Subject: drive for 11 kW motors

Hello,

We fit out control cabinets for pumps, fans and conveyors, and we need a variable frequency drive for three-phase motors up to 11 kW. We expect to take about 20,000 a year. It is a mid-priced product: cost matters, but a failed drive stops a plant.

The mains is 380 V ±15%, 50 or 60 Hz. Some sites stand right beside a large transformer. We need 25 A to the motor continuously and 150% for one minute, in cabinet air up to 40 °C. Some users will connect an outside braking resistor. Five minutes after isolation, the voltage stored inside must be below 60 V.

The drive hangs upright on panels that are already drilled for four M5 screws, 178 mm apart across and 306 mm up. A fitter must reach each of them with a straight driver from the front. There is room for 210 mm width, 360 mm height and 220 mm depth, including everything that sticks out, with 100 mm free above and below. One person holds it up while fixing it, so please stay under 6 kg.

Cables come from below: three power cables of 11 to 17 mm and two signal cables of 5 to 9 mm. Our power and earth lugs have M4 holes. Opening the wiring space must need a tool. Protection is IP20, so no 12.5 mm ball may reach live parts, and the metal of the housing and cooling must be earthed.

The cabinet air is dusty, and we don't want the cooling air blown over the electronics. Whatever wears out first in the cooling must be replaceable with the drive on the wall and the live parts still covered.

The operator reads the speed, enters motor data, starts, stops and adjusts the speed at the front with everything closed. Keys should be felt to work. A broken operator panel should come out without tools.

Regards,
Cabinet engineering

---

**Three hundred watts in a 6 kg box**

I start with the heat. A drive of this size loses about 300 W, some 270 W of it in the power semiconductors. Without a fan, at 6 W/m²K and a 45 K rise, I need 300 / (6 × 45) = 1.1 m² of fins. In 2 mm aluminium that is 3.0 kg, and a 10 mm base over the full 210 × 360 mm adds 2.0 kg. Capacitors and power module take another 0.9 kg, which leaves nothing for case and boards. So the air is forced.

To keep the air's own rise to 15 K, the fan must move 300 / (1.2 × 1000 × 15) = 0.017 m³/s, or 60 m³/h. I take a standard 80 × 80 × 38 mm, 24 V fan. The sink is extruded 6063-T6, 128 mm long, with 22 fins 72 mm high: 22 × 2 × 0.072 × 0.128 = 0.41 m². I estimate 39 K above the air at 270 W, so about 79 °C at the seat in 40 °C air. It weighs about 1.6 kg.

The fan also sets the depth of the duct. A partition across the case stands 88 mm from the wall and a steel plate closes the back, with its front face at 5 mm. The 83 mm between them takes the fan, and the fins end 1 mm short of the plate. Dusty air stays behind the partition and the boards sit in front of it.

The fan could go at the bottom, in cooler air, but its way out would then lie behind the cables. I put it at the top, where it lifts out through its own opening. Air enters through slots at the bottom and low in the sides, about 9,000 mm² in all against 4,540 mm² of fan bore.

**The capacitors hang in the inlet air**

At high mains the bus reaches 437 × √2 = 618 V, and braking lifts it further. I use six 1,000 µF, 400 V cans: two banks in series, three cans in parallel in each, giving 1,500 µF at 800 V. Each is 35 × 80 mm.

If they stood in front of the power board, the control tray and operator panel would move out with them. The board's front is at 107 mm, the cans would reach 187 mm, and tray, panel and knob need another 59 mm. That is 246 mm against the 220 mm allowed. So the cans hang behind the board, through the partition, with 63 mm of each in the incoming air. Foam bands wedge them into tapered cradles.

That air matters. Each can is rated for 4.5 A of ripple at 105 °C, and I count on about twice that when it is cool. I estimate 7.6 A at full load on an ordinary supply, but 10.3 A beside a large transformer. Those sites need an outside DC reactor, so two terminals joined by a removable link are reserved for it.

The power module is a bought 1200 V, 50 A unit with rectifier, inverter and brake switch in one 122 × 62 mm body. The overload peaks at 25 × 1.5 × √2 = 53 A, which relies on its short-time rating.

**Reaching the wall screws**

The holes are 178 × 306 mm apart. A body that ended 10 mm short of the screw axes would be 286 mm high. Mine is 316 mm, and the missing 30 mm would come mostly out of the 39 mm of wiring room below the terminals. Instead I keep the body tall and scoop out its four corners at 20 mm radius. The wall of each scoop stays 10 mm from the screw axis all the way to the front. The lower feet have open slots, so the drive can be set down on two screws that are already in the panel.

**The case**

One millimetre of steel on the five exposed faces, 0.255 m², would weigh 2.0 kg. The same faces in 2.5 mm PC-ABS weigh 0.7 kg, and plastic insulates. The difference would push a 5 kg drive over the limit. At 20,000 a year moulds are justified, so the case is flame-retardant PC-ABS in three depths: rear shell 106 mm, middle shell 51 mm, front cover 33 mm. Slides form the side slots.

The heat sink hangs on the partition by four M4 screws through flanged steel sleeves, so that their clamping load doesn't rest on plastic that creeps. A ledge 0.2 mm below the sink takes its weight.

The cover is held by four hooks and locked by two M3 screws from below, one near each lower corner. Each hook bends 0.8 mm over about 19 mm at 1.7 mm thickness: 3 × 1.7 × 0.8 / (2 × 19²) = 0.6% strain, which PC-ABS bears many times. Four screws would hold as well, but would slow every visit to the terminals.

**Wiring and earth**

A bought ten-pole strip with M4 screws at 12 mm pitch faces an open bay in the control tray. The cables enter through membrane grommets in a plate that slides into the lower wall and is shut in by the cover. Behind it a 2 mm galvanised steel bar has slots for cable ties and two tapped M4 earth points. Its stem is screwed to the heat sink, and a 110 mm spacer joins it to the back plate, so both are earthed through one piece.

**The operator's panel**

The panel is a separate box, 85 × 131 × 18 mm, seated in a pocket behind a notch in the cover. Sprung beads hold its sides, and a finger hollow at its top edge lets it be pulled out. It carries five digits, eight keys and a knob on a rotary encoder. The keys press silicone domes, which give a snap and return the caps without separate springs; stroke is 1.2 mm.

**Making and building it**

All the rigid plastic pieces are injection moulded, with draft and cored bosses. The sink is sawn from the extrusion, then faced, drilled and tapped. Die casting would need thicker fins with more draft. Back plate and earth bar are stamped. The silicone mat is pressed onto its carbon pills. Window, face film and label are die cut.

Assembly runs from the back forwards:

1. Heat sink onto the partition, then back plate with spacer, earth bar and earth post.
2. Power board, with module and capacitors already soldered in, lowered onto thermal grease and screwed down.
3. Fan on four foam washers, then its cover.
4. Middle shell, control board, panel pocket and cable plate.
5. Operator panel, front cover, locking screws.

**Against the brief**

None of the changes named below is in the model yet: it still has the 600 V terminal strip, for one.

- Size: met within 210 × 360 × 220 mm. 190 mm wide, 320.5 mm high over the fan cover's ridge, 198.5 mm deep over the knob.
- Mass: met, 5.0 kg against 6 kg.
- Wall screws: met at 178 × 306 mm. The driver needs a long shank under 6.5 mm, because it passes slots in the flange, and the upper screws are fed in from the side.
- 25 A continuous at 40 °C, and 150% for a minute, over the whole mains range: missed at high mains on the terminal strip's voltage, as under the braking resistor below. The load itself is to be tested, with the module's temperature at the 53 A peaks.
- Sites beside a large transformer: missed without the added reactor. Its inductance is still to be worked out: it must bring the ripple from 10.3 A to below the 9 A that I count on when the cans are cool. Its cable also takes a power entry, so a site with a braking resistor as well needs a fourth, and a wider plate: four grommets of 29.5 mm don't fit side by side in its 110 mm.
- Braking resistor: missed on voltage. Terminals P and PB are there, but the strip is rated 600 V, and at high mains the bus stands at 618 V even before braking lifts it. It needs a strip rated for at least 800 V DC, the limit of the capacitors. Whether one fits is still to be worked out: over its ears the present strip fills 142 of the bay's 143 mm, so poles wider than 12 mm would need a new layout there.
- Below 60 V in five minutes: to be tested; I estimate 235 s from 800 V.
- Cables and lugs: met but for one earth, with three M25 grommets for 11 to 17 mm, two M16 for 5 to 9 mm, and M4 screws throughout. There are two earth screws, for mains and motor; a braking resistor's earth needs a third, unless the buyer agrees to take it to the cabinet's own bar.
- IP20: met; the widest vent slot is 5 mm. With the panel out, the widest way in is the 11.5 mm opening for its plug. The pocket's lower wall runs across in one piece, because a 14 mm gap in its middle would let the ball into the space over the control board.
- Tool to open: missed at the upper edge. Two screws lock the cover near its lower corners; with only the right one, a hard pull by hand might spring the lower left hook. The upper edge has hooks alone. At 2,300 MPa a hook bends at 2,300 × 16 × 1.7³ × 0.8 / (4 × 19³) = 5 N, and its sloped barb lets go at roughly three times that. A hand can do it, so this edge needs a lock too, such as a third screw. Earthed metal: sink and back plate are joined to the earth bar, but I have yet to check its 11 × 2 mm stem against the fault current.
- Dust: met for the boards, the partition keeps the cooling air from them. The capacitors' closed cans do hang in it, which the buyer must be asked about. There are no seals, and the boards breathe through side slots, so some dust will still settle and a protective lacquer has to be specified.
- Fan change on the wall: met. Its cover is released with a short screwdriver; the fan needs about 40 mm above the case and is unplugged in a bay walled off from live parts. I expect a change every three to five years.
- Operation with everything closed: met, the digits, keys and knob show through the cover's notch.
- Panel out without tools: not shown. The beads slope both ways, so it pulls out as far as its lead allows before unplugging, but the force needed at a finger hollow 1.3 mm deep must be calculated. Key feel: to be tested.
- Cost: not costed. The fin gaps are about 12 times as deep as they are wide, which is hard on the extrusion die; an extruder must confirm them, or the fins become fewer or shorter. As a failed drive stops a plant, the capacitors' life at 7.6 A needs working out too.

design.py (build123d, millimetres) builds the pieces and their assembly, and ends with product, the parts list, where each made piece names the folder of its shop programs. Its other words: bodies: what moves as one, the first standing still; joins: how the copies of a body hold; joints: a tree, each at 0 in the pose drawn; after: joints that move first; holds_by: the pair that keeps a setting, or hand, or load; stops: copies that meet at the end of a range; cables: drawn only; order: each copy with the way it comes from, and how far; show: about six seconds of the product at work; stands: false if it is held, hung or bolted down; mounted: what a wall, door or bench holds; along: threaded on before the wire is fixed; bends: pressed aside as the other moves; yearly: how many are made in a year; spec: the ratings, loads, sizes and flows of such a product; harnesses: wires and cables with their ends, holds and runs, cut to length. Part 1 of 2:

FILE: design.py
"""Variable frequency drive, 11 kW, 380 V. Pieces are drawn lying on their backs: x right, y up the wall, z out of the wall."""
from functools import cache
from math import radians, sqrt, tan

from build123d import *


def both(x, *ys):
    """Places left and right of the centre line."""
    return [(side * x, y) for y in ys for side in (-1, 1)]


# Case
WIDTH, HEIGHT, BODY_W, BODY_H = 190, 320, 188, 316
REAR_D, MIDDLE_D, COVER_D = 106, 51, 33
SCOOP_X, SCOOP_Y, SCOOP_R = 95, 161, 20
WALL, RIM, DRAFT, BLEND = 2.5, 2.3, 0.6, 0.8
LIP, LIP_H, PLAY = 1.3, 1.5, 0.2  # lap joints
BOSS_D, INSERT_D, INSERT_DEPTH, PILOT, M3_HOLE, M4_HOLE = 8, 4, 7.5, 2.4, 3.6, 4.8
WELL_D, WELL_WALL, TOWER_TIP_D, TOWER_TIP_H = 7, 1.8, 6.5, 8

# Rear shell
FOOT_T, FOOT_W, FLANGE_H = 5, 16, 319
MOUNT_X, MOUNT_Y, MOUNT_D = 89, 153, 6.5  # clearance for M5 wall screws
INLET_W, INLET_L, INLET_PITCH, INLET_COUNT, INLET_Y, INLET_Z, BANK_PITCH = 3, 24.5, 5.9, 13, -107.5, 50, 28.5
LABEL_W, LABEL_H, LABEL_T, LABEL_Y, LABEL_Z, LABEL_RECESS = 40, 78, 0.2, -2, 55, 0.4
PARTITION_Z, PLATE_Z, PLATE_T, PLATE_HOLE = 88, 4, 1, 4
SHELL_SCREWS, PLATE_SCREWS = both(81, -112, 112), both(78, -130, 130)
FAN_SOCKET, FAN_WINDOW = (51, 128), (36, 24)  # the fan is plugged in from its own bay

# Cooling
SINK_L, SINK_Y, SINK_BASE = 128, 37, 10
FIN_COUNT, FIN_PITCH, FIN_H, FIN_ROOT, FIN_TIP = 22, 7.85, 72, 2.3, 1.6  # 39 K above the air at 270 W
SINK_SCREWS, SLEEVE_D, SLEEVE_FLANGE = both(9 * FIN_PITCH, -16, 90), 7, 1  # steel sleeves keep the screws' load off the plastic
FAN, FAN_T, FAN_BORE, FAN_HOLES, FAN_Y, FAN_Z = 80, 38, 76, 71.5, 116, 46.8  # standard 80 mm fan frame
FAN_PINS = both(FAN_HOLES / 2, FAN_Z - FAN_HOLES / 2, FAN_Z + FAN_HOLES / 2)
FOAM_T, SHELF_Y = 3, FAN_Y - 2.7  # 4 mm foam washers, drawn squeezed, press the fan against its cover
HATCH_L, HATCH_W, HATCH_T, TAB_W, RIDGE_H = 130, 83.5, 3, 16, 2.5
GRILLE_RADII, GRILLE_SLOT = range(14, 50, 7), 4.5

# Power stage
MODULE_L, MODULE_W, MODULE_H, MODULE_Y, MODULE_EAR = 122, 62, 17, 35, 6
MODULE_HOLES, MODULE_POSTS, ACCESS_D = both(55, -25, 25), both(47.25, -28.73, 28.73), 10  # catalogue pattern: four M5 on 110 x 50
MODULE_SCREWS, POST_SCREWS = ([(x, y + MODULE_Y) for x, y in places] for places in (MODULE_HOLES, MODULE_POSTS))
PIN_PITCH, PIN_ROW, PIN_END = 3.81, 29.2, 59.06
MODULE_PINS = ([((k + half) * PIN_PITCH, -PIN_ROW) for k in range(-10, 11, 4) for half in (-0.5, 0.5)]
               + [(k * PIN_PITCH, PIN_ROW) for k in (-11, -10, -7, -6, -2, -1.08, 3, 4, 7, 8, 9, 10, 11)]
               + [(-PIN_END, (k - 3.5) * PIN_PITCH) for k in (0, 1, 3, 4, 6, 7)] + [(PIN_END, (k - 3.5) * PIN_PITCH) for k in (1, 2, 6, 7)])
CAP_D, CAP_H, CAP_PINS, CAP_PITCH, CAP_GROUPS = 35, 80, 10, 42, both(49, -64)  # three cans round each of two board screws
CAPS = [(x + place.position.X, y + place.position.Y) for x, y in CAP_GROUPS for place in PolarLocations(CAP_PITCH / sqrt(3), 3, 30)]
FUNNEL_D, FUNNEL_DRAFT, CRADLE_D, CRADLE_H, BAND_W = 40, 3, 43.6, 14, 6  # a foam band wedges each can into its cradle
POLES, POLE_PITCH, POLE_PIN = "P1 P PB N R S T U V W".split(), 12, -6
POLE_XS = [(k - (len(POLES) - 1) / 2) * POLE_PITCH for k in range(len(POLES))]
BLOCK_L, BLOCK_W, BLOCK_H, BLOCK_Y, BLOCK_DECK, BLOCK_EAR, LINK_T = len(POLES) * POLE_PITCH + 2, 20, 24, -106, 15, 4, 1.5
POWER_W, POWER_BOTTOM, POWER_TOP, POWER_T, POWER_Z = 170, -117, 146, 2, PARTITION_Z + MODULE_H
BOARD_SCREWS, BLOCK_SCREWS = both(24, 140) + CAP_GROUPS, both(66, BLOCK_Y)
POWER_SCREWS, POWER_HOLE, POLE_HOLE = BOARD_SCREWS + BLOCK_SCREWS, 4, 3.4
BARRIER_Y, GATE_SUPPLY_XS = 93, [k * PIN_PITCH + 9.4 for k in (-7, -2, 3)] + [57.4]

# Earthing
SPACER_L, SPACER_AF, SPACER_THREAD, STUD_L, M4_WASHER_T, M5_WASHER_T = 110, 7, 10, 8, 1, 1.6
EARTH_T, EARTH_R, EARTH_W, EARTH_TOE, EARTH_KNEE, EARTH_STEP = 2, 1.6, 11, 8, 10, 7
EARTH_FOOT_Y, EARTH_HEAD_Y, EARTH_Z = -11, -142, PLATE_Z + PLATE_T + SPACER_L
EARTH_HEAD_W, EARTH_HEAD_H, EARTH_NECK, EAR_W, EAR_L, COLLAR_H = 148, 16, 14, 14, 23, 1.7
EARTH_SCREWS, HEAD_SCREWS, SPACER_X = both(67, 16), both(60, 0), -18.5  # about the middle of the bracket's head
EARTH_POST = (-7 * FIN_PITCH, -4)  # earths the power board's filter to the heat sink

# Middle shell
VENT_W, VENT_PITCH, VENT_COUNT, VENT_Y, VENT_Z = 2.5, 5, 8, -8.5, 24.25
PANEL_L, PANEL_W, PANEL_DEPTH, PANEL_HOLES = 101, 44, 0.4, (92, 35)
HOOK_Y, HOOK_W, HOOK_T, BARB, RELEASE_Z = 127.5, 16, 1.7, 0.8, 46.5
DECK_Z, UPPER_INSET, BAY_W, BAY_TOP = 33, 3.3, 143, -94
ENTRY_W, ENTRY_Z, CABLE_PITCH, CABLE_HOLE, SIGNAL_HOLE = 114, 3, 37, 25.5, 16.5  # M25 and M16 entries (EN 60423)
CABLES, SIGNALS = [(k * CABLE_PITCH, 18) for k in (-1, 0, 1)], both(CABLE_PITCH / 2, 35.5)
TIE_L, TIE_W, LEAD_TIE = 6, 2.5, (0, 68)  # slots for cable ties
CABLE_TIES = [(x + side * 9, 0) for x, _ in CABLES for side in (-1, 1)]
LOCK_X, LOCK_Y, LOCK_Z, LUG_W, LUG_T, LUG_H = 66, 3.4 - BODY_H / 2, 5.5, 9, 4, 6  # the cover's screws, from below
CONTROL_W, CONTROL_H, CONTROL_Y, BOARD_T, CONTROL_BOSS = 124, 116, -30, 1.6, 7
CONTROL_SCREWS, CONTROL_Z = both(57, -53, 53), REAR_D + DECK_Z + WALL + CONTROL_BOSS

# Leads
RIBBON_Y, POWER_HEADER_X, CONTROL_HEADER_X = -8, 77.5, 52
RIBBON = "+24V GND FAULT GND UH VH WH BRAKE UL VL WL FAN NTC RELAY GND VBUS SENSE_5V IU IW IV".split()
KEYPAD_LINK = "+5V GND DIO CLK STB ENC_A ENC_B GND".split()

# Front cover
COVER_Z, COVER_INSET = REAR_D + MIDDLE_D, MIDDLE_D * tan(radians(DRAFT))
GROOVE_X, GROOVE_W, GROOVE_DEPTH, CROWN = 60, 1.2, 0.7, 4.5

# Keypad, about its own centre
PAD_W, PAD_H, PAD_D, PAD_Y, PAD_R, PAD_GAP = 85, 131, 18, 91.5, 2, 0.7
PAD_Z, PAD_SPLIT, PAD_WALL = COVER_Z + COVER_D - PAD_D, 9, 2
FILM_W, FILM_T = 78, 0.5
WINDOW_ARC, SPLIT_ARC, FACE_ARC = (56, 62), (3, -2), (-57, -62.5)  # heights at the ends and in the middle
KEY_D, KEY_HOLE, KEY_PROUD, KEY_X = 13.5, 14, 1.5, 24.5
DARK_KEYS, RUN_KEY, STOP_KEY = both(KEY_X, -14.5, -31.5) + [(0, -33), (0, -50)], *both(KEY_X, -48.5)
KEYS = DARK_KEYS + [RUN_KEY, STOP_KEY]
KNOB_Y, KNOB_D, KNOB_H, KNOB_Z = -13, 20.5, 7.7, PAD_D + 0.8
LAMPS, DIGIT_Y, DIGIT_PITCH = [(x * 18.4, y) for y in (41, 18) for x in (-1.5, -0.5, 0.5, 1.5)], 29.5, 11
KEY_STROKE, KEY_WALL, MAT_T, PILL_D, PILL_T, PRELOAD = 1.2, 1.3, 1, 5, 0.5, 0.3
OVERTRAVEL, ROCK = 0.3, 0.6  # the dome's squeeze after the contact closes
KEY_LUG, LUG_REACH, GUIDE_D, AIR_WAY = 2.4, 10, 1.6, 0.3
PILL_Z = KEY_STROKE - OVERTRAVEL + PRELOAD  # the mat is drawn free
SHAFT_D, SHAFT_FLAT, SHAFT_L, BUSH_H = 6, 4.5, 14.5, 9.5  # 11 mm encoder with a flatted 6 mm shaft, heights from the board
HUB_END, RIB_D, CRUSH = 0.2, 1, 0.11
PAD_SCREWS, PAD_SEAT, SOCKET_Y = both(12.5, -41) + both(30, 52), 1.5, 4
HOLDER_SCREWS, HOLDER_WELL, CATCHES, CATCH_W = both(32, -46, 46), 3.5, (-36, 36), 12
HOLDER_Z = PAD_Z - WALL - HOLDER_WELL - REAR_D


@cache
def outline(inset=0):
    """The case's section, with scooped corners that let a driver reach the wall screws."""
    with BuildSketch() as section:
        Rectangle(BODY_W - 2 * inset, BODY_H - 2 * inset)
        with Locations(both(SCOOP_X, -SCOOP_Y, SCOOP_Y)):
            Circle(SCOOP_R + inset, mode=Mode.SUBTRACT)
    return section.sketch


@cache
def prism(inset, start, end, draft=DRAFT, r=0):
    """The case's section from one level to another, narrowing by the draft, with a radius round its far end."""
    with BuildPart() as body:
        with BuildSketch(Plane.XY.offset(start)):
            add(outline(inset))
        extrude(amount=end - start, taper=draft)
        if r:
            fillet(edges().filter_by_position(Axis.Z, end - PLAY, end + PLAY), r)
    return body.part


def rounds(places, d, start, end, draft=0, mode=Mode.ADD, plane=Plane.XY):
    """Round bosses or holes on the piece being built."""
    with BuildSketch(plane.offset(start)) as circles:
        with Locations(places):
            Circle(d / 2)
    extrude(circles.sketch, end - start, taper=draft, mode=mode)


def blocks(places, w, h, start, end, draft=0, mode=Mode.ADD, plane=Plane.XY, r=0):
    """Rectangular pads or windows on the piece being built."""
    with BuildSketch(plane.offset(start)) as rectangles:
        with Locations(places):
            RectangleRounded(w, h, r) if r else Rectangle(w, h)
    extrude(rectangles.sketch, end - start, taper=draft, mode=mode)


CUT, CENTRE = Mode.SUBTRACT, [(0, 0)]


def wells(places, mouth, end, hole, floor=WALL, d=WELL_D):
    """Hollow posts, open at one end, with a screw hole in the floor at the other."""
    bore = d + 2 * abs(end - mouth) * tan(radians(1))
    rounds(places, bore + 2 * WELL_WALL, mouth, end, 1)
    rounds(places, bore, mouth, end + (floor if end < mouth else -floor), 1, CUT)
    rounds(places, hole, mouth, end, mode=CUT)


def towers(places, mouth, tip):
    """Tall bosses for tapping screws, cored from behind."""
    shoulder = tip + (TOWER_TIP_H if tip < mouth else -TOWER_TIP_H)
    wells(places, mouth, shoulder, PILOT / 2, WELL_WALL)
    rounds(places, TOWER_TIP_D, shoulder, tip, 1)
    rounds(places, PILOT, tip, 2 * shoulder - tip, DRAFT, CUT)


def insert_bosses(places, root, top):
    rounds(places, BOSS_D + 0.4, root, top, DRAFT)
    rounds(places, INSERT_D, top, top - INSERT_DEPTH, mode=CUT)
    rounds(places, INSERT_D - 0.4, top, root, DRAFT, CUT)


@cache
def fan_bay():
    """The room that the fan drops into, and the throat under it."""
    with BuildPart() as bay:
        blocks([(0, FAN_Z)], HATCH_L, HATCH_W, -BODY_H / 2, -SHELF_Y, DRAFT, plane=Plane.XZ)
        rounds([(0, FAN_Z)], FAN_BORE, -SHELF_Y, 5 - SHELF_Y, 3, plane=Plane.XZ)
        blocks(both(HATCH_L / 2, FAN_Z), 8, 6, -BODY_H / 2, 4 - BODY_H / 2, 3, plane=Plane.XZ)  # notches to reach the cover's tabs
    return bay.part


@cache
def wall_fixings():
    """Holes in the upper feet and slots in the lower ones."""
    with BuildPart() as fixings:
        with BuildSketch():
            with Locations(both(MOUNT_X, MOUNT_Y)):
                Circle(MOUNT_D / 2)
            with Locations(both(MOUNT_X, -HEIGHT / 2)):
                SlotCenterToCenter(HEIGHT - 2 * MOUNT_Y, MOUNT_D, rotation=90)
        extrude(amount=FOOT_T, taper=1)
    return fixings.part


def make_rear_shell():
    floor, cradle = PARTITION_Z + WALL, PARTITION_Z + CRADLE_H
    with BuildPart() as shell:
        add(prism(0, 0, REAR_D - FOOT_T, 0))
        with BuildSketch():  # feet
            with Locations((WIDTH / 2, HEIGHT / 2)):
                Polygon((0, 0), (-FOOT_W, 0), (-FOOT_W - 6, -2.5), (-FOOT_W - 6, -FOOT_W - 6), (-1.5, -FOOT_W - 6), (0, -FOOT_W), align=None)
            fillet(vertices().sort_by_distance((WIDTH, HEIGHT))[0], 1.5)
            mirror(about=Plane.YZ)
            mirror(about=Plane.XZ)
        extrude(amount=FOOT_T, dir=(0, 0, 1))
        add(wall_fixings(), mode=CUT)
        with BuildSketch(Plane.XY.offset(REAR_D - FOOT_T)):  # flange, slotted for a driver on the wall screws
            RectangleRounded(WIDTH, FLANGE_H, 1.5)
            with Locations(both(MOUNT_X, -HEIGHT / 2, HEIGHT / 2)):
                SlotCenterToCenter(HEIGHT - 2 * MOUNT_Y, MOUNT_D, rotation=90, mode=CUT)
        extrude(amount=FOOT_T, taper=1)
        add(prism(RIM, 0, PARTITION_Z, r=BLEND), mode=CUT)  # air duct
        add(prism(RIM, REAR_D, floor, r=BLEND), mode=CUT)
        add(prism(LIP - PLAY, REAR_D, REAR_D - LIP_H - PLAY), mode=CUT)
        blocks([(0, SHELF_Y - 0.7)], BODY_W - 2, 3.4, PARTITION_Z, PLATE_Z + PLATE_T + PLAY, DRAFT)  # fan shelf
        add(fan_bay(), mode=CUT)
        rounds(FAN_PINS, 4, -SHELF_Y, -FAN_Y - 3, 3, plane=Plane.XZ)
        blocks(both(FAN / 2 + 1.3, FAN_Z), 2, 30, -SHELF_Y, -FAN_Y - 12, 2, plane=Plane.XZ)  # guide the fan onto its pins
        blocks([FAN_SOCKET], *(side + 2 * WELL_WALL for side in FAN_WINDOW), floor, POWER_Z - 0.5, DRAFT, r=3.8)
        blocks([FAN_SOCKET], *FAN_WINDOW, POWER_Z, PARTITION_Z, DRAFT, CUT, r=2)  # walled off from the live parts
        towers(PLATE_SCREWS, floor, PLATE_Z + PLATE_T)
        towers([(x, EARTH_HEAD_Y) for x, _ in HEAD_SCREWS], PARTITION_Z, EARTH_Z)
        rounds(CAPS, CRADLE_D, floor, cradle, DRAFT)  # cradles for the cans, tied to each other and to the walls
        rounds(CAP_GROUPS, 16, floor, cradle)
        blocks(both(BODY_W / 2 - 4, CAPS[0][1]), 6, 12, floor, cradle, DRAFT)
        insert_bosses(SHELL_SCREWS, floor, REAR_D)
        insert_bosses(POWER_SCREWS, floor, POWER_Z)
        rounds(CAPS, FUNNEL_D, cradle, PARTITION_Z, FUNNEL_DRAFT, CUT)
        blocks(both(16, BLOCK_Y + 2), 16, 1.8, floor, POWER_Z, 1)  # ribs under the terminals
        blocks([(0, SINK_Y - SINK_L / 2 - 1 - PLAY)], BODY_W - 2, 2, PARTITION_Z, PARTITION_Z - 8, 1)  # ledge between heat sink and cans
        rounds([(SPACER_X, EARTH_HEAD_Y)], SPACER_AF + 6, PARTITION_Z, floor, 30, CUT)  # leads the spacer in
        blocks([(0, MODULE_Y)], MODULE_L + 3, MODULE_W + 3, floor, PARTITION_Z, 3, CUT, r=3)
        blocks([(EARTH_POST[0], EARTH_POST[1] + 4)], 10, 18, floor, PARTITION_Z, 3, CUT, r=3)
        blocks([(0, EARTH_FOOT_Y - 2)], EARTH_W + 2, 24, floor, PARTITION_Z, 3, CUT, r=1)
        rounds(SINK_SCREWS, SLEEVE_D + 3 * PLAY, floor, PARTITION_Z, mode=CUT)
        with BuildSketch(Plane.YZ.offset(-BODY_W / 2), Plane.YZ.offset(BODY_W / 2)):
            with Locations((INLET_Y, INLET_Z)), GridLocations(BANK_PITCH, INLET_PITCH, 2, INLET_COUNT):
                Rectangle(INLET_L, INLET_W)
        extrude(amount=4, both=True, taper=2, mode=CUT)
        with BuildSketch(Plane.XZ.offset(BODY_H / 2)):  # bottom inlets
            with Locations((0, FAN_Z)), GridLocations(8, 38, 17, 2):
                Rectangle(5, 34)
        extrude(amount=-4, taper=2, mode=CUT)
        blocks([(LABEL_Y, LABEL_Z)], LABEL_H + 1, LABEL_W + 1, BODY_W / 2, BODY_W / 2 - LABEL_RECESS, 0, CUT, Plane.YZ, 2)
    return shell.part


def plate_corners():
    """The back plate's outline: x, y and corner radius."""
    gap = RIM + 0.4
    x, y, notch_x, notch_y = BODY_W / 2 - gap, BODY_H / 2 - gap, SCOOP_X - SCOOP_R - gap, SCOOP_Y - SCOOP_R - gap
    corner = [(x, notch_y, 1), (notch_x, notch_y, 15), (notch_x, y, 1)]
    return [(sx * u, sy * v, r) for sx, sy in ((1, 1), (-1, 1), (-1, -1), (1, -1)) for u, v, r in corner[::sx * sy]]


def make_back_plate():
    with BuildPart() as plate:
        with BuildSketch():
            Polygon(*[(x, y) for x, y, r in plate_corners()], align=None)
            for x, y, r in plate_corners():
                fillet(vertices().sort_by_distance((x, y))[0], r)
        extrude(amount=PLATE_T)
        rounds(PLATE_SCREWS, PLATE_HOLE, 0, PLATE_T, mode=CUT)
        rounds([(SPACER_X, EARTH_HEAD_Y)], M4_HOLE, 0, PLATE_T, mode=CUT)  # for the spacer that earths it
    return plate.part


def sink_section(stock=0):
    """The extruded section, with the module's seat at the top."""
    points = []
    for k in range(FIN_COUNT):
        x, tip = (k - (FIN_COUNT - 1) / 2) * FIN_PITCH, -SINK_BASE - FIN_H
        points += [(x - FIN_ROOT / 2, -SINK_BASE), (x - FIN_TIP / 2, tip), (x + FIN_TIP / 2, tip), (x + FIN_ROOT / 2, -SINK_BASE)]
    return [(points[0][0], stock), *points, (points[-1][0], stock)]


def make_heat_sink():
    with BuildPart() as sink:
        with BuildSketch(Plane.XZ.offset(-SINK_Y)):
            Polygon(*sink_section(), align=None)
        extrude(amount=SINK_L / 2, both=True)
        rounds(SINK_SCREWS + [(0, EARTH_FOOT_Y), EARTH_POST], 4, 0, -SINK_BASE, mode=CUT)  # tapped M4
        rounds(MODULE_SCREWS, 5, 0, -SINK_BASE, mode=CUT)  # tapped M5
    return sink.part


def make_earth_bracket():
    """A bar behind the cable entry, to which the cables and their screens are tied, with a stem to the heat sink."""
    foot, middle, edge, ear = EARTH_FOOT_Y - EARTH_HEAD_Y, EARTH_T / 2, EARTH_HEAD_H / 2, EARTH_HEAD_W / 2 - EAR_W
    knee, low = foot - EARTH_KNEE, PARTITION_Z - EARTH_Z + middle
    with BuildPart() as bracket:
        with BuildSketch(Plane.YZ):
            with BuildLine():
                FilletPolyline((0, middle), (EARTH_NECK, middle), (EARTH_NECK, low + EARTH_STEP), (knee, low + EARTH_STEP), (knee, low), (foot + EARTH_TOE, low),
                               radius=EARTH_R + middle)
            trace(line_width=EARTH_T)
        extrude(amount=EARTH_W / 2, both=True)
        with BuildSketch():
            Rectangle(EARTH_HEAD_W, EARTH_HEAD_H)
            Rectangle(EARTH_W, edge + 3, align=(Align.CENTER, Align.MIN))
            with Locations(both(ear + EAR_W / 2, EAR_L / 2)):
                Rectangle(EAR_W, EAR_L)
            fillet([v for v in vertices() if abs(v.X) <= ear and round(v.Y) in (edge, EAR_L)], 2)
            with Locations(CABLE_TIES):
                SlotOverall(TIE_L, TIE_W, rotation=90, mode=CUT)
        extrude(amount=EARTH_T)
        rounds(EARTH_SCREWS, 4 + EARTH_T, 0, -COLLAR_H)
        rounds(EARTH_SCREWS, 4, -COLLAR_H, EARTH_T, mode=CUT)  # tapped M4 (ISO 261) for the mains and motor earth lugs
        rounds(HEAD_SCREWS, M3_HOLE, 0, EARTH_T, mode=CUT)
        rounds([(SPACER_X, 0), (0, foot)], M4_HOLE, low - middle, EARTH_T, mode=CUT)
    return bracket.part


@cache
def tab_gaps():
    """The room between the legs of the fan cover's spring tabs."""
    with BuildPart() as gaps:
        with BuildSketch(Plane.XZ):
            with Locations(both(HATCH_L / 2 - PLAY - 4.7, 0)):
                Polygon((-3.3, 0), (-0.6, -14.6), (0.6, -14.6), (3.3, 0), align=None)
        extrude(amount=TAB_W, both=True)
        blocks(CENTRE, WIDTH, TAB_W + 3, 0, -15, 4, Mode.INTERSECT)
    return gaps.part


def make_fan_cover():
    end, width = HATCH_L / 2 - PLAY, HATCH_W - 4 * PLAY
    with BuildPart() as cover:
        with BuildSketch(mode=Mode.PRIVATE) as grille:
            for r in reversed(GRILLE_RADII):
                Circle(r)
                Circle(r - GRILLE_SLOT, mode=CUT)
            for angle in (0, 60, 120):
                Rectangle(HATCH_L, 3, rotation=angle, mode=CUT)
            Rectangle(HATCH_L, 74, mode=Mode.INTERSECT)
        with BuildSketch():
            RectangleRounded(2 * end, width, 1)
            add(grille.sketch, mode=CUT)
        extrude(amount=HATCH_T)
        blocks([(1.2 - end, 0)], 2, width - 2, HATCH_T, HATCH_T + RIDGE_H, 3)  # finger ridge
        blocks(both(end, 0), 16, TAB_W + 3, 0, HATCH_T + RIDGE_H, mode=CUT)
        blocks(both(end, 0), 6, TAB_W + 13, 0, HATCH_T + RIDGE_H, mode=CUT)
        blocks(both(end - 0.7, 0), 1.4, TAB_W + 10, 0, HATCH_T, 1)  # wings that stop the tabs before they yield
        with BuildSketch(Plane.XZ):  # V-shaped spring tabs with a barb under the top wall
            with Locations((end, 0)):
                Polygon((-10.4, 0), (-7, -16.6), (-2.4, -16.6), (BARB + PLAY, -0.5), (BARB + PLAY, 0), align=None)
            mirror(about=Plane.YZ)
        extrude(amount=TAB_W / 2, both=True)
        add(tab_gaps(), mode=CUT)
        for side in (-1, 1):  # draft on the tabs' edges
            with BuildSketch(Plane.YZ):
                Polygon((side * TAB_W / 2, 0), (side * TAB_W / 2, -17), (side * (TAB_W / 2 - 0.5), -17), align=None)
            extrude(amount=HATCH_L, both=True, mode=CUT)
        blocks(both(28, 1 - FAN / 2, FAN / 2 - 1), 16, 1.6, 0, FAN_Y + FAN_T + HATCH_T - BODY_H / 2, 3)  # ribs that hold the fan down
    return cover.part


def make_middle_shell():
    deck = DECK_Z + WALL
    with BuildPart() as shell:
        add(prism(0, 0, MIDDLE_D))
        blocks([(VENT_Y, VENT_Z)], PANEL_L, PANEL_W, -WIDTH, WIDTH, 0, CUT, Plane.YZ, 1)  # sunken panels
        add(prism(PANEL_DEPTH, 0, MIDDLE_D))
        add(prism(LIP, 0, -LIP_H))
        add(prism(RIM, -LIP_H, DECK_Z), mode=CUT)
        add(prism(UPPER_INSET, MIDDLE_D, DECK_Z), mode=CUT)  # leaves the ledge that the cover's hooks catch under
        add(prism(COVER_INSET + LIP - PLAY, MIDDLE_D, MIDDLE_D - LIP_H - PLAY), mode=CUT)
        with BuildSketch(Plane.YZ):
            with Locations((VENT_Y, VENT_Z)):
                with GridLocations(BANK_PITCH, VENT_PITCH, 3, VENT_COUNT):
                    Rectangle(INLET_L, VENT_W)
                with GridLocations(*PANEL_HOLES, 2, 2):
                    Circle(1.75)
            with Locations((-HOOK_Y, RELEASE_Z)):
                Rectangle(12, 3)
        extrude(amount=WIDTH, both=True, mode=CUT)
        blocks([(0, -BODY_H / 2)], ENTRY_W, 12, MIDDLE_D, ENTRY_Z, DRAFT, CUT)  # takes the cable plate
        with BuildSketch(Plane.XY.offset(DECK_Z)):  # tray for the control board
            add(outline(2))
            with Locations((0, BAY_TOP)):
                RectangleRounded(BAY_W, BODY_H, 4, align=(Align.CENTER, Align.MAX), mode=CUT)
            with Locations(both(BODY_W / 2, VENT_Y)):
                RectangleRounded(BODY_W - CONTROL_W - 2, PANEL_L, 4, mode=CUT)
            with Locations(both(BODY_W / 2, -HOOK_Y, HOOK_Y)):
                Rectangle(13, HOOK_W + 9, mode=CUT)  # the inner edge stops a hook that is pushed in
            with Locations([(x, BAY_TOP + 4) for x, _ in SIGNALS]):  # the signal cables are tied here
                Rectangle(TIE_L, TIE_W, mode=CUT)
            with Locations(LEAD_TIE), GridLocations(7, 0, 2, 1):  # and the keypad's lead here
                Rectangle(TIE_W, TIE_L, mode=CUT)
        extrude(amount=WALL)
        blocks(both(LOCK_X, LOCK_Y + LUG_T / 2), LUG_W, LUG_T, MIDDLE_D + LOCK_Z + LUG_W / 2, MIDDLE_D - LUG_H, -DRAFT)  # lugs for the cover's screws
        blocks(both(LOCK_X, LOCK_Y), LUG_W, 2, MIDDLE_D - LUG_H, MIDDLE_D - LIP_H - PLAY, DRAFT)
        rounds(both(LOCK_X, MIDDLE_D + LOCK_Z), INSERT_D, 1 - LOCK_Y, -LOCK_Y - LUG_T - 1, mode=CUT, plane=Plane.XZ)
        blocks([(0, PAD_Y + HOLDER_SCREWS[0][1])], BODY_W - 4, 1.5, deck, deck + 13, DRAFT)  # ribs under keypad and terminals
        blocks([(0, CONTROL_Y - 45)], 90, 1.5, deck, deck + CONTROL_BOSS, DRAFT)
        wells(SHELL_SCREWS, deck, 0, M3_HOLE)
        insert_bosses([(x, y + CONTROL_Y) for x, y in CONTROL_SCREWS], deck, deck + CONTROL_BOSS)
        towers([(x, y + PAD_Y) for x, y in HOLDER_SCREWS], DECK_Z, HOLDER_Z)
    return shell.part


ENTRY_H, ENTRY_GROOVE = MIDDLE_D - ENTRY_Z - LIP_H - 2 * PLAY, (-0.7, WALL + 0.9)


def make_cable_plate():
    with BuildPart() as plate:
        blocks([(0, ENTRY_H / 2)], ENTRY_W - 4, ENTRY_H, 0, WALL)
        for way in (-1, 1):  # grooved rails straddle the shell's wall
            blocks(both(ENTRY_W / 2, ENTRY_H / 2), 5.5, ENTRY_H, WALL / 2, WALL / 2 + way * 3.4, 1)
        blocks(both(ENTRY_W / 2 + 1.3, ENTRY_H / 2), 4, ENTRY_H, *ENTRY_GROOVE, mode=CUT)
        rounds(CABLES, CABLE_HOLE, 0, WALL, mode=CUT)
        rounds(SIGNALS, SIGNAL_HOLE, 0, WALL, mode=CUT)
    return plate.part


@cache
def crowned(wall=0, start=0):
    """The cover's body, flat between the grooves and falling to the sides; with a wall, the room in it."""
    top = COVER_D - wall
    with BuildPart() as body:
        add(prism(COVER_INSET + wall, start, COVER_D + 1, 1))
        with BuildSketch(Plane.XZ):
            with BuildLine():
                TangentArc((GROOVE_X, top), (WIDTH / 2, top - CROWN), tangent=(1, -0.05))
                Polyline((WIDTH / 2, top - CROWN), (WIDTH / 2, start), (0, start))
                Line((0, top), (GROOVE_X, top))
                mirror(about=Plane.YZ)
            make_face()
        extrude(amount=HEIGHT, both=True, mode=Mode.INTERSECT)
        fillet([e for e in edges().filter_by_position(Axis.Z, top - CROWN, top + 1) if abs(abs(e.center().X) - GROOVE_X) > 1], BLEND)
    return body.part


HOOK_X, HOOK_L = BODY_W / 2 - UPPER_INSET - 2 * PLAY, MIDDLE_D - DECK_Z + 0.3


def make_front_cover():
    with BuildPart() as cover:
        add(crowned())
        add(prism(COVER_INSET + LIP, 0, -LIP_H))
        add(crowned(WALL, -LIP_H), mode=CUT)
        blocks(both(GROOVE_X, 0), GROOVE_W, HEIGHT, COVER_D, COVER_D - GROOVE_DEPTH, 5, CUT)
        blocks([(0, PAD_Y + 5)], PAD_W + 2 * PAD_GAP, PAD_H + 10 + 2 * PAD_GAP, COVER_D, -LIP_H, DRAFT, CUT, r=PAD_R + PAD_GAP)  # passes over the seated keypad
        rounds(both(LOCK_X, LOCK_Z), M3_HOLE, BODY_H / 2, -LOCK_Y, mode=CUT, plane=Plane.XZ)
        blocks([(-LOCK_X, -LOCK_Y - 1)], 1.8, 5, COVER_D - WALL + 0.5, 0, DRAFT)  # meets a lug if the cover is upside down
        blocks([(0, 1 - BODY_H / 2)], 94, 4.6, 0, WALL, DRAFT, r=1)  # finger ledge
        hooks = both(HOOK_X, -HOOK_Y, HOOK_Y)  # on pads, in gaps of the lip
        blocks(hooks, 6, HOOK_W + 2, 0, -LIP_H, mode=CUT)
        blocks(hooks, 2 * HOOK_T + 0.7, HOOK_W + 1, COVER_D - CROWN - 0.5, 0, DRAFT)
        with BuildSketch(Plane.XZ.offset(-HOOK_Y), Plane.XZ.offset(HOOK_Y)):  # the barbs let go to a pull once the screws are out
            with Locations((HOOK_X, -HOOK_L)):
                Polygon((-HOOK_T, HOOK_L), (0.2 - HOOK_T, -4), (-0.1, -4), (BARB + PLAY, -1), (BARB + PLAY, -0.7), (0, 0), (0, HOOK_L), align=None)
            mirror(about=Plane.YZ)
        extrude(amount=HOOK_W / 2, both=True)
    return cover.part


POCKET_X, CATCH_REACH = PAD_W / 2 + PLAY, 0.8


@cache
def bead_windows():
    """Openings in the holder's floor, under its beads."""
    with BuildPart() as windows:
        blocks(both(POCKET_X, *CATCHES), 8, CATCH_W - 0.4, -WALL, PAD_SPLIT + 0.5, 3)
        blocks(CENTRE, 2 * POCKET_X + 0.6, PAD_H, -WALL, PAD_D, DRAFT, Mode.INTERSECT)
    return windows.part


def make_keypad_holder():
    wall, height = 1.6, PAD_D - WALL - 1
    side = POCKET_X + wall / 2
    with BuildPart() as holder:
        blocks([(0, -3)], PAD_W + 6, PAD_H, -WALL, 0, 1, r=2)
        blocks([(0, PAD_H / 2 - 3)], PAD_W, 6, -WALL, 0)
        blocks([(0, PAD_H / 2 - 1)], PAD_W, 2, -WALL, PAD_D - COVER_D + PLAY, DRAFT)  # closes the gap in the cover's top wall
        blocks([(0, -PAD_H / 2 - PLAY - wall / 2)], 78, wall, 0, height, DRAFT)  # in one, to keep a 12.5 mm ball out when the keypad is off
        blocks(both(side, 0), wall, 54, 0, height, DRAFT)
        blocks(both(side, -53, 53), wall, 16, 0, height, DRAFT)
        blocks(both(side, *CATCHES), wall, CATCH_W, 0, PAD_SPLIT + 3, DRAFT)  # spring arms
        add(bead_windows(), mode=CUT)
        with BuildSketch(*[Plane.XZ.offset(y) for y in CATCHES]):  # their beads slope both ways, so that the keypad pulls out
            with Locations((POCKET_X, PAD_SPLIT)):
                Polygon((0.3, -0.35), (0.3, 2.9), (-CATCH_REACH, 0.8), (-CATCH_REACH, 0.42), align=None)
            mirror(about=Plane.YZ)
        extrude(amount=CATCH_W / 2 - 1, both=True)
        wells(HOLDER_SCREWS, 0, -WALL - HOLDER_WELL, M3_HOLE, 2)
        blocks([(0, SOCKET_Y)], 26, 11.5, -WALL, 0, 0, CUT, r=2)  # passes the plug, but no finger
    return holder.part


@cache
def film(top, bottom, margin=0):
    """A strip of the keypad's face between two arcs."""
    x = FILM_W / 2 + margin
    with BuildSketch() as face:
        with BuildLine():
            upper = ThreePointArc((x, top[0] + margin), (0, top[1] + margin), (-x, top[0] + margin))
            lower = ThreePointArc((-x, bottom[0] - margin), (0, bottom[1] - margin), (x, bottom[0] - margin))
            Line(upper @ 1, lower @ 0)
            Line(lower @ 1, upper @ 0)
        make_face()
        fillet(vertices(), 1)
    return face.sketch


FRONT_D, HOLLOW_W = PAD_D - PAD_SPLIT, 23
KNOB_HOLE, NOTCH_W, NOTCH_H = 8, CATCH_W - 1.5, 3


def make_keypad_front():
    ceiling = FRONT_D - RIM
    with BuildPart() as front:
        blocks(CENTRE, PAD_W, PAD_H, PLAY, FRONT_D, 1, r=PAD_R)
        fillet(edges().group_by(Axis.Z)[-1], 0.6)
        blocks(CENTRE, PAD_W - 2 * RIM, PAD_H - 2 * RIM, PLAY, ceiling, 1, CUT, r=1)
        fillet(edges(Select.LAST).group_by(Axis.Z)[-1], 0.6)
        with BuildSketch(Plane.XY.offset(FRONT_D)):
            add(film(WINDOW_ARC, FACE_ARC, PLAY))
        extrude(amount=-FILM_T, mode=CUT)
        with BuildSketch(Plane.XZ.offset(-PAD_H / 2)):  # finger hollow
            with Locations((0, FRONT_D - 1.2)):
                Ellipse(HOLLOW_W / 2, 6.5)
                Rectangle(HOLLOW_W, HOLLOW_W, align=(Align.CENTER, Align.MIN), mode=CUT)
        extrude(amount=1.3, mode=CUT)
        rounds(KEYS, KEY_HOLE, ceiling, FRONT_D, mode=CUT)
        rounds([(0, KNOB_Y)], KNOB_HOLE, ceiling, FRONT_D, mode=CUT)
        blocks(LAMPS, 10, 4, ceiling, FRONT_D, 0, CUT, r=1)  # openings behind the window
        blocks([(0, DIGIT_Y)], 5 * DIGIT_PITCH + 2, 15, ceiling, FRONT_D, 0, CUT, r=1)
        rounds(PAD_SCREWS, 5, ceiling, 0, 1)
        rounds(PAD_SCREWS, 1.75, 0, ceiling + 0.5, mode=CUT)
        rounds(both(35, -23, -40), 2, ceiling, MAT_T - 0.15, 1)  # pins that hold the mat on the board
        guides = [(x + LUG_REACH - 1, y + side * ((KEY_LUG + GUIDE_D) / 2 + PLAY)) for x, y in KEYS for side in (-1, 1)]
        rounds(guides, GUIDE_D, ceiling, ceiling - 3, 1)  # each key's lug runs between two pins
        blocks(both(PAD_W / 2, *CATCHES), 2.2, NOTCH_W, 0, NOTCH_H, mode=CUT)  # take the holder's beads
    return front.part


def make_keypad_back():
    with BuildPart() as back:
        blocks(CENTRE, PAD_W, PAD_H, PAD_SPLIT, 0, 1, r=PAD_R)
        fillet(edges().group_by(Axis.Z)[0], 1)
        blocks(CENTRE, PAD_W - 2 * PAD_WALL, PAD_H - 2 * PAD_WALL, PAD_SPLIT, PAD_WALL, 1, CUT, r=1)
        fillet(edges(Select.LAST).group_by(Axis.Z)[0], 0.6)
        wells(PAD_SCREWS, 0, PAD_SPLIT - BOARD_T, 2.6, PAD_SEAT, 5)
        blocks([(0, SOCKET_Y)], 26, 10, 0, PAD_WALL, 0, CUT, r=1)
    return back.part


def make_window():
    with BuildPart() as window:
        extrude(film(WINDOW_ARC, SPLIT_ARC), FILM_T)
    return window.part


def make_face_film():
    with BuildPart() as face:
        extrude(film(tuple(y - PLAY for y in SPLIT_ARC), FACE_ARC), FILM_T)
        rounds(KEYS, KEY_HOLE, 0, FILM_T, mode=CUT)
        rounds([(0, KNOB_Y)], KNOB_HOLE, 0, FILM_T, mode=CUT)
    return face.part


def make_label():
    with BuildPart() as label:
        blocks(CENTRE, LABEL_W, LABEL_H, 0, LABEL_T, r=1.5)
    return label.part


def make_key():
    height, skirt = RIM + KEY_PROUD, MAT_T + KEY_STROKE + ROCK + RIM - FRONT_D
    with BuildPart() as key:
        rounds(CENTRE, KEY_D, 0, height, 1)
        fillet(edges().group_by(Axis.Z)[-1], 1)
        rounds(CENTRE, KEY_D + 2, 0, -1)  # flange
        blocks([(LUG_REACH / 2, 0)], LUG_REACH, KEY_LUG, 0, -1)  # keeps the legend upright
        rounds(CENTRE, KEY_D, -1, skirt, 1)  # a hard push ends on the mat's base
        rounds(CENTRE, KEY_D - 2 * KEY_WALL + PLAY, skirt, height - KEY_WALL, 1, CUT)
        for w, h in ((5, KEY_WALL), (KEY_WALL, 5)):  # cross stem that bears on the mat
            blocks(CENTRE, w, h, height - KEY_WALL, -1, DRAFT)
    return key.part


MAT_W, MAT_H, MAT_Y = 76, 52, -32.5


def make_key_mat():
    under, top = PILL_Z + PILL_T, FRONT_D - RIM - 1 + PRELOAD
    with BuildPart() as dome:
        with BuildSketch(Plane.XZ):
            Polygon((0, under), (3, under), (3, 2.4), (3.5, 2.4), (5, 0.8), (5, 0), (5.5, 0), (5.5, MAT_T), (3, 3.7), (2.7, top), (0, top), align=None)
        revolve()
    with BuildPart() as mat:
        blocks([(0, MAT_Y)], MAT_W, MAT_H, 0, MAT_T, r=3)
        blocks([(0, KNOB_Y)], 22, 20, 0, MAT_T, 0, CUT, r=2)
        rounds(PAD_SCREWS[:2], 5, 0, MAT_T, mode=CUT)
        rounds(KEYS, 11, 0, MAT_T, mode=CUT)
        with Locations(KEYS):
            add(dome.part)
        blocks([(k * KEY_X, MAT_Y) for k in (-1, 0, 1)], 1, MAT_H, 0, AIR_WAY, mode=CUT)  # the domes breathe through these
    return mat.part


def flatted(d, start, end, draft=0, mode=Mode.ADD):
    """The encoder shaft's D section."""
    with BuildSketch(Plane.XY.offset(start)) as section:
        Circle(d / 2)
        with Locations((0, SHAFT_D - SHAFT_FLAT - d)):
            Rectangle(d, d, mode=CUT)
    extrude(section.sketch, end - start, taper=draft, mode=mode)


def make_knob():
    with BuildPart() as knob:
        rounds(CENTRE, KNOB_D, 0, KNOB_H, 4)
        fillet(edges().group_by(Axis.Z)[-1], 0.8)
        rounds(CENTRE, KNOB_D - 4, 0, KNOB_H - WALL, 4, CUT)
        rounds(CENTRE, SHAFT_D + 3.2, KNOB_H - WALL, HUB_END, 1)
        flatted(SHAFT_D + PLAY, HUB_END, KNOB_H - WALL, DRAFT, CUT)
        reach = SHAFT_D / 2 + RIB_D / 2 - CRUSH  # three crush ribs grip the shaft
        rounds([*PolarLocations(reach, 2, 45, 180), (0, SHAFT_D - SHAFT_FLAT - reach)], RIB_D, KNOB_H - WALL, HUB_END + 0.5)
        with BuildSketch(Plane.XY.offset(KNOB_H)):  # index dot and arc
            with BuildLine(mode=Mode.PRIVATE) as arc:
                CenterArc((0, 0), 7, -55, 115)
            SlotArc(arc.edge(), 0.9)
            with PolarLocations(7.4, 1, 78):
                Circle(0.8)
        extrude(amount=0.4, both=True, mode=CUT)
    return knob.part


def make_power_board():
    with BuildPart() as board:
        with BuildSketch():
            with Locations((0, (POWER_TOP + POWER_BOTTOM) / 2)):
                Rectangle(POWER_W - 24, POWER_TOP - POWER_BOTTOM)
            Rectangle(POWER_W, 208)
            fillet(vertices(), 2)
            with Locations([(x, BARRIER_Y) for x in GATE_SUPPLY_XS]):  # lengthen the creepage under the gate supplies
                SlotOverall(8, 2, mode=CUT)
        extrude(amount=POWER_T)
        rounds(POWER_SCREWS, POWER_HOLE, 0, POWER_T, mode=CUT)
        rounds(MODULE_SCREWS, ACCESS_D, 0, POWER_T, mode=CUT)
        rounds(POST_SCREWS, 2.5, 0, POWER_T, mode=CUT)
        rounds([EARTH_POST], 4.3, 0, POWER_T, mode=CUT)
        rounds([(x, BLOCK_Y + POLE_PIN) for x in POLE_XS], POLE_HOLE, 0, POWER_T, mode=CUT)
        rounds([(x, y + MODULE_Y) for x, y in MODULE_PINS], 1.6, 0, POWER_T, mode=CUT)
        rounds([(x, y + side * CAP_PINS / 2) for x, y in CAPS for side in (-1, 1)], 2, 0, POWER_T, mode=CUT)
    return board.part


def make_control_board():
    with BuildPart() as board:
        blocks(CENTRE, CONTROL_W, CONTROL_H, 0, BOARD_T, r=2)
        rounds(CONTROL_SCREWS, 3.5, 0, BOARD_T, mode=CUT)
    return board.part


def make_keypad_board():
    with BuildPart() as board:
        blocks(CENTRE, PAD_W - 7, PAD_H - 7, 0, BOARD_T, r=2)
        rounds(PAD_SCREWS, 2.5, 0, BOARD_T, mode=CUT)
        with BuildSketch():  # for the encoder's lugs
            with Locations((0, KNOB_Y)), GridLocations(0, 11.2, 1, 2):
                SlotOverall(2.8, 1.5)
        extrude(amount=BOARD_T, mode=CUT)
    return board.part


# Bought parts
def make_power_module():
    with BuildPart() as module:
        blocks(CENTRE, MODULE_L, MODULE_W, 0, MODULE_H - 3, r=3)
        rounds(MODULE_HOLES, 5.5, 0, MODULE_H, mode=CUT)
        rounds(MODULE_HOLES, ACCESS_D, MODULE_EAR, MODULE_H, mode=CUT)
        rounds(MODULE_POSTS, 4.4, 0, MODULE_H)
        rounds(MODULE_POSTS, 1.75, MODULE_H, MODULE_H - 9, mode=CUT)
        rounds(MODULE_PINS, 1.1, MODULE_EAR, MODULE_H + POWER_T + 1.5)
    return module.part


def make_capacitor():
    with BuildPart() as capacitor:
        rounds(CENTRE, CAP_D, 0, -CAP_H)
        fillet(edges().filter_by(GeomType.CIRCLE), 1.5)
        rounds([(0, -CAP_PINS / 2), (0, CAP_PINS / 2)], 1.6, 0, 4)
    return capacitor.part


def make_foam_band():  # drawn squeezed
    with BuildPart() as band:
        rounds(CENTRE, FUNNEL_D - 2 * (CRADLE_H - BAND_W) * tan(radians(FUNNEL_DRAFT)), BAND_W, 0, FUNNEL_DRAFT)
        rounds(CENTRE, CAP_D, 0, BAND_W, mode=CUT)
    return band.part


def make_terminal_block():  # in one with its screws
    poles = [(x, 0) for x in POLE_XS]
    with BuildPart() as block:
        blocks(CENTRE, BLOCK_L, BLOCK_W, 0, BLOCK_H)
        blocks(CENTRE, BLOCK_L + 20, 10, 0, BLOCK_EAR, r=2)
        rounds([(x, 0) for x, _ in BLOCK_SCREWS], M3_HOLE, 0, BLOCK_EAR, mode=CUT)
        blocks([(x, -2) for x in POLE_XS], POLE_PITCH - 2, BLOCK_W, BLOCK_DECK, BLOCK_H, mode=CUT)
        blocks(both(BLOCK_L / 2, 0), 1.2, 8.2, BLOCK_H - 8.5, BLOCK_H - 6.5, mode=CUT)  # take the cover's barbs
        rounds(poles, 4, BLOCK_DECK, BLOCK_DECK + LINK_T)
        rounds(poles, 8, BLOCK_DECK + LINK_T, BLOCK_DECK + LINK_T + 3)
        rounds([(x, POLE_PIN) for x in POLE_XS], 3, 0, -POWER_T - 1.5)
    return block.part


def make_terminal_cover():
    with BuildPart() as cover:
        blocks(CENTRE, BLOCK_L + 2, BLOCK_W, -8, 1)
        blocks(CENTRE, BLOCK_L, BLOCK_W, -8, 0, mode=CUT)
        blocks(both(BLOCK_L / 2, 0), 1, 8, -8, -6.5)  # barbs
    return cover.part


def make_link():
    with BuildPart() as link:
        blocks(both(POLE_PITCH / 2, -5), 9, 18, 0, LINK_T)
        blocks([(0, -14)], POLE_PITCH + 9, 7, 0, LINK_T)
        rounds(both(POLE_PITCH / 2, 0), 4.2, 0, LINK_T, mode=CUT)
    return link.part


def make_grommet(hole):
    with BuildPart() as grommet:
        rounds(CENTRE, hole + 4, -2, WALL + 2)
        rounds(CENTRE, hole + 4, 0, WALL, mode=CUT)
        rounds(CENTRE, hole, 0, WALL)
        rounds(CENTRE, hole - 5, -1, WALL + 2, mode=CUT)  # the cable pierces the skin that is left
    return grommet.part


def make_fan_frame():
    with BuildPart() as frame:
        blocks(CENTRE, FAN, FAN, 0, FAN_T, r=4)
        rounds(CENTRE, FAN_BORE, 0, FAN_T, mode=CUT)
        rounds(both(FAN_HOLES / 2, -FAN_HOLES / 2, FAN_HOLES / 2), 4.3, 0, FAN_T, mode=CUT)
        blocks(CENTRE, FAN, 3, FAN_T - 3, FAN_T)
        blocks(CENTRE, 3, FAN, FAN_T - 3, FAN_T)
        rounds(CENTRE, 34, FAN_T - 3, FAN_T)
        rounds(CENTRE, 8, 8, FAN_T)
    return frame.part


def make_fan_rotor():
    with BuildPart() as blade:
        with BuildSketch(Plane.YZ.offset(10)):
            Rectangle(30, 1.2, rotation=50)
        extrude(amount=25.5)
    with BuildPart() as rotor:
        rounds(CENTRE, 34, 3, FAN_T - 4)
        with Locations((0, 0, FAN_T / 2)), PolarLocations(0, 7):
            add(blade.part)
        rounds(CENTRE, 8.1, 7.9, FAN_T, mode=CUT)
    return rotor.part


def make_encoder_body():
    with BuildPart() as body:
        blocks(CENTRE, 12, 12, 0, 4.5, r=0.5)
        rounds(CENTRE, 7, 0, BUSH_H)
        rounds(CENTRE, SHAFT_D + 0.06, 1, BUSH_H, mode=CUT)
    return body.part


def make_encoder_shaft():
    with BuildPart() as shaft:
        rounds(CENTRE, SHAFT_D, 1, BUSH_H + 0.5)
        flatted(SHAFT_D, BUSH_H + 0.5, SHAFT_L)
    return shaft.part


def make_pill():
    with BuildPart() as pill:
        rounds(CENTRE, PILL_D, 0, PILL_T)
    return pill.part


def make_screw(d, length, head_d, head_h, socket=0):
    with BuildPart() as screw:
        rounds(CENTRE, head_d, 0, head_h)
        fillet(edges().group_by(Axis.Z)[-1], 0.4 if socket else head_h / 2)
        rounds(CENTRE, d, 0, -length)
        with BuildSketch(Plane.XY.offset(head_h)):
            if socket:
                RegularPolygon(socket / 2, 6, major_radius=False)
            else:
                Rectangle(d, d / 4)
                Rectangle(d / 4, d)
        extrude(amount=-head_h / 2, mode=CUT)
    return screw.part


def make_insert(length=6):
    with BuildPart() as insert:
        rounds(CENTRE, INSERT_D, 0, -length)
        rounds(CENTRE, 3, 0, -length, mode=CUT)
    return insert.part


def make_sleeve():
    with BuildPart() as sleeve:
        rounds(CENTRE, SLEEVE_D, 0, WALL)
        rounds(CENTRE, SLEEVE_D + 5, WALL, WALL + SLEEVE_FLANGE)
        rounds(CENTRE, 4.5, 0, WALL + SLEEVE_FLANGE, mode=CUT)
    return sleeve.part


def make_washer(d, bore, t):
    with BuildPart() as washer:
        rounds(CENTRE, d, 0, t)
        rounds(CENTRE, bore, 0, t, mode=CUT)
    return washer.part


def make_spacer(length, stud=0):
    with BuildPart() as spacer:
        with BuildSketch():
            RegularPolygon(SPACER_AF / 2, 6, major_radius=False)
        extrude(amount=length)
        rounds(CENTRE, 4, length, length - SPACER_THREAD, mode=CUT)
        if stud:
            rounds(CENTRE, 4, 0, -stud)
        else:
            rounds(CENTRE, 4, 0, SPACER_THREAD, mode=CUT)
    return spacer.part


def at(x=0, y=0, z=0):
    """Stands a piece up against the wall."""
    return Location((x, -z, y + HEIGHT / 2), (90, 0, 0))


def on_pad(x=0, y=0, z=0):
    return at(x, y + PAD_Y, z + PAD_Z)

if __name__ == "__main__":
    key, pill, capacitor, insert = make_key(), make_pill(), make_capacitor(), make_insert()
    m3, m4, m5 = make_screw(3, 8, 5.6, 2.4), make_screw(4, 12, 8, 3.1), make_screw(5, 16, 8.5, 5, 4)
    tapping, small = make_screw(2.9, 9.5, 5.5, 2.4), make_screw(2.2, 9.5, 4.2, 1.8)
    upright, flipped, earth_top = Rot(-90, 0, 0), Rot(180, 0, 0), EARTH_Z + EARTH_T
    conical, split, foam = make_washer(9, 4.3, M4_WASHER_T), make_washer(8.8, 5.1, M5_WASHER_T), make_washer(9, 4, FOAM_T)
    m4_seats = [*(at(x, y, PARTITION_Z + WALL + SLEEVE_FLANGE) for x, y in SINK_SCREWS), at(0, EARTH_FOOT_Y, PARTITION_Z + EARTH_T),
                at(SPACER_X, EARTH_HEAD_Y, earth_top), at(*EARTH_POST, POWER_Z + POWER_T)]
    earth_seats, plate_seat = [at(x, y + EARTH_HEAD_Y, earth_top) for x, y in EARTH_SCREWS], at(SPACER_X, EARTH_HEAD_Y, PLATE_Z) * flipped
    entry = at(0, 0.4 - BODY_H / 2, REAR_D + ENTRY_Z) * upright * Rot(0, 0, 180)
    module_seats = [at(x, y, PARTITION_Z + MODULE_EAR) for x, y in MODULE_SCREWS]
    assembly = Compound(children=[
        at() * make_rear_shell(),  # Rear shell-1
        at(z=REAR_D) * make_middle_shell(),  # Middle shell-1
        at(z=COVER_Z) * make_front_cover(),  # Front cover-1
        at(z=PLATE_Z) * make_back_plate(),  # Back plate-1
        at(z=PARTITION_Z) * make_heat_sink(),  # Heat sink-1
        *[at(x, y, PARTITION_Z) * make_sleeve() for x, y in SINK_SCREWS],  # Sleeve
        at(0, EARTH_HEAD_Y, EARTH_Z) * make_earth_bracket(),  # Earth bracket-1
        at(SPACER_X, EARTH_HEAD_Y, PLATE_Z + PLATE_T) * make_spacer(SPACER_L),  # Earth spacer-1
        at(*EARTH_POST, PARTITION_Z) * make_spacer(MODULE_H, STUD_L),  # Earth post-1
        at(0, MODULE_Y, PARTITION_Z) * make_power_module(),  # Power module-1
        at(z=POWER_Z) * make_power_board(),  # Power board-1
        *[at(x, y, POWER_Z) * capacitor for x, y in CAPS],  # Bus capacitor
        *[at(x, y, PARTITION_Z) * make_foam_band() for x, y in CAPS],  # Foam band
        at(0, BLOCK_Y, POWER_Z + POWER_T) * make_terminal_block(),  # Terminal block-1
        at(0, BLOCK_Y, POWER_Z + POWER_T + BLOCK_H) * make_terminal_cover(),  # Terminal cover-1
        at(POLE_XS[0] + POLE_PITCH / 2, BLOCK_Y, POWER_Z + POWER_T + BLOCK_DECK) * make_link(),  # Reactor link-1
        *[at(x, SHELF_Y, z) * upright * foam for x, z in FAN_PINS],  # Foam washer
        at(0, FAN_Y, FAN_Z) * upright * make_fan_frame(),  # Fan-1
        at(0, FAN_Y, FAN_Z) * upright * make_fan_rotor(),  # Fan rotor-1
        at(0, BODY_H / 2 - HATCH_T, FAN_Z) * upright * make_fan_cover(),  # Fan cover-1
        entry * make_cable_plate(),  # Cable plate-1
        *[entry * Pos(x, y) * make_grommet(CABLE_HOLE) for x, y in CABLES],  # Cable grommet
        *[entry * Pos(x, y) * make_grommet(SIGNAL_HOLE) for x, y in SIGNALS],  # Signal grommet
        at(0, CONTROL_Y, CONTROL_Z) * make_control_board(),  # Control board-1
        at(BODY_W / 2 - LABEL_RECESS, LABEL_Y, LABEL_Z) * Rot(0, 90, 0) * make_label(),  # Label-1
        on_pad() * make_keypad_holder(),  # Keypad holder-1
        on_pad() * make_keypad_back(),  # Keypad back-1
        on_pad(z=PAD_SPLIT) * make_keypad_front(),  # Keypad front-1
        on_pad(z=PAD_SPLIT - BOARD_T) * make_keypad_board(),  # Keypad board-1
        on_pad(z=PAD_SPLIT) * make_key_mat(),  # Key mat-1
        *[on_pad(x, y, PAD_SPLIT + PILL_Z) * pill for x, y in KEYS],  # Contact pill
        *[on_pad(x, y, PAD_D - RIM) * key for x, y in DARK_KEYS],  # Key
        on_pad(*RUN_KEY, PAD_D - RIM) * key,  # Run key-1
        on_pad(*STOP_KEY, PAD_D - RIM) * key,  # Stop key-1
        on_pad(z=PAD_D - FILM_T) * make_window(),  # Window-1
        on_pad(z=PAD_D - FILM_T) * make_face_film(),  # Face film-1
        on_pad(0, KNOB_Y, PAD_SPLIT) * make_encoder_body(),  # Encoder-1
        on_pad(0, KNOB_Y, PAD_SPLIT) * make_encoder_shaft(),  # Encoder shaft-1
        on_pad(0, KNOB_Y, KNOB_Z) * make_knob(),  # Knob-1
        *[at(x, y, POWER_Z) * insert for x, y in POWER_SCREWS],  # Insert
        *[at(x, y, REAR_D) * insert for x, y in SHELL_SCREWS],  # Insert
        *[at(x, y + CONTROL_Y, CONTROL_Z) * insert for x, y in CONTROL_SCREWS],  # Insert
        *[at(x, LOCK_Y, COVER_Z + LOCK_Z) * upright * flipped * make_insert(LUG_T) for x in (-LOCK_X, LOCK_X)],  # Short insert
        *[at(x, y, POWER_Z + POWER_T) * m3 for x, y in BOARD_SCREWS],  # Screw M3
        *[at(x, y, REAR_D + WALL) * m3 for x, y in SHELL_SCREWS],  # Screw M3
        *[at(x, y + CONTROL_Y, CONTROL_Z + BOARD_T) * m3 for x, y in CONTROL_SCREWS],  # Screw M3
        *[at(x, COVER_INSET - BODY_H / 2 + 0.05, COVER_Z + LOCK_Z) * upright * flipped * m3 for x in (-LOCK_X, LOCK_X)],  # Screw M3
        *[at(x, y, POWER_Z + POWER_T + BLOCK_EAR) * make_screw(3, 12, 5.6, 2.4) for x, y in BLOCK_SCREWS],  # Block screw
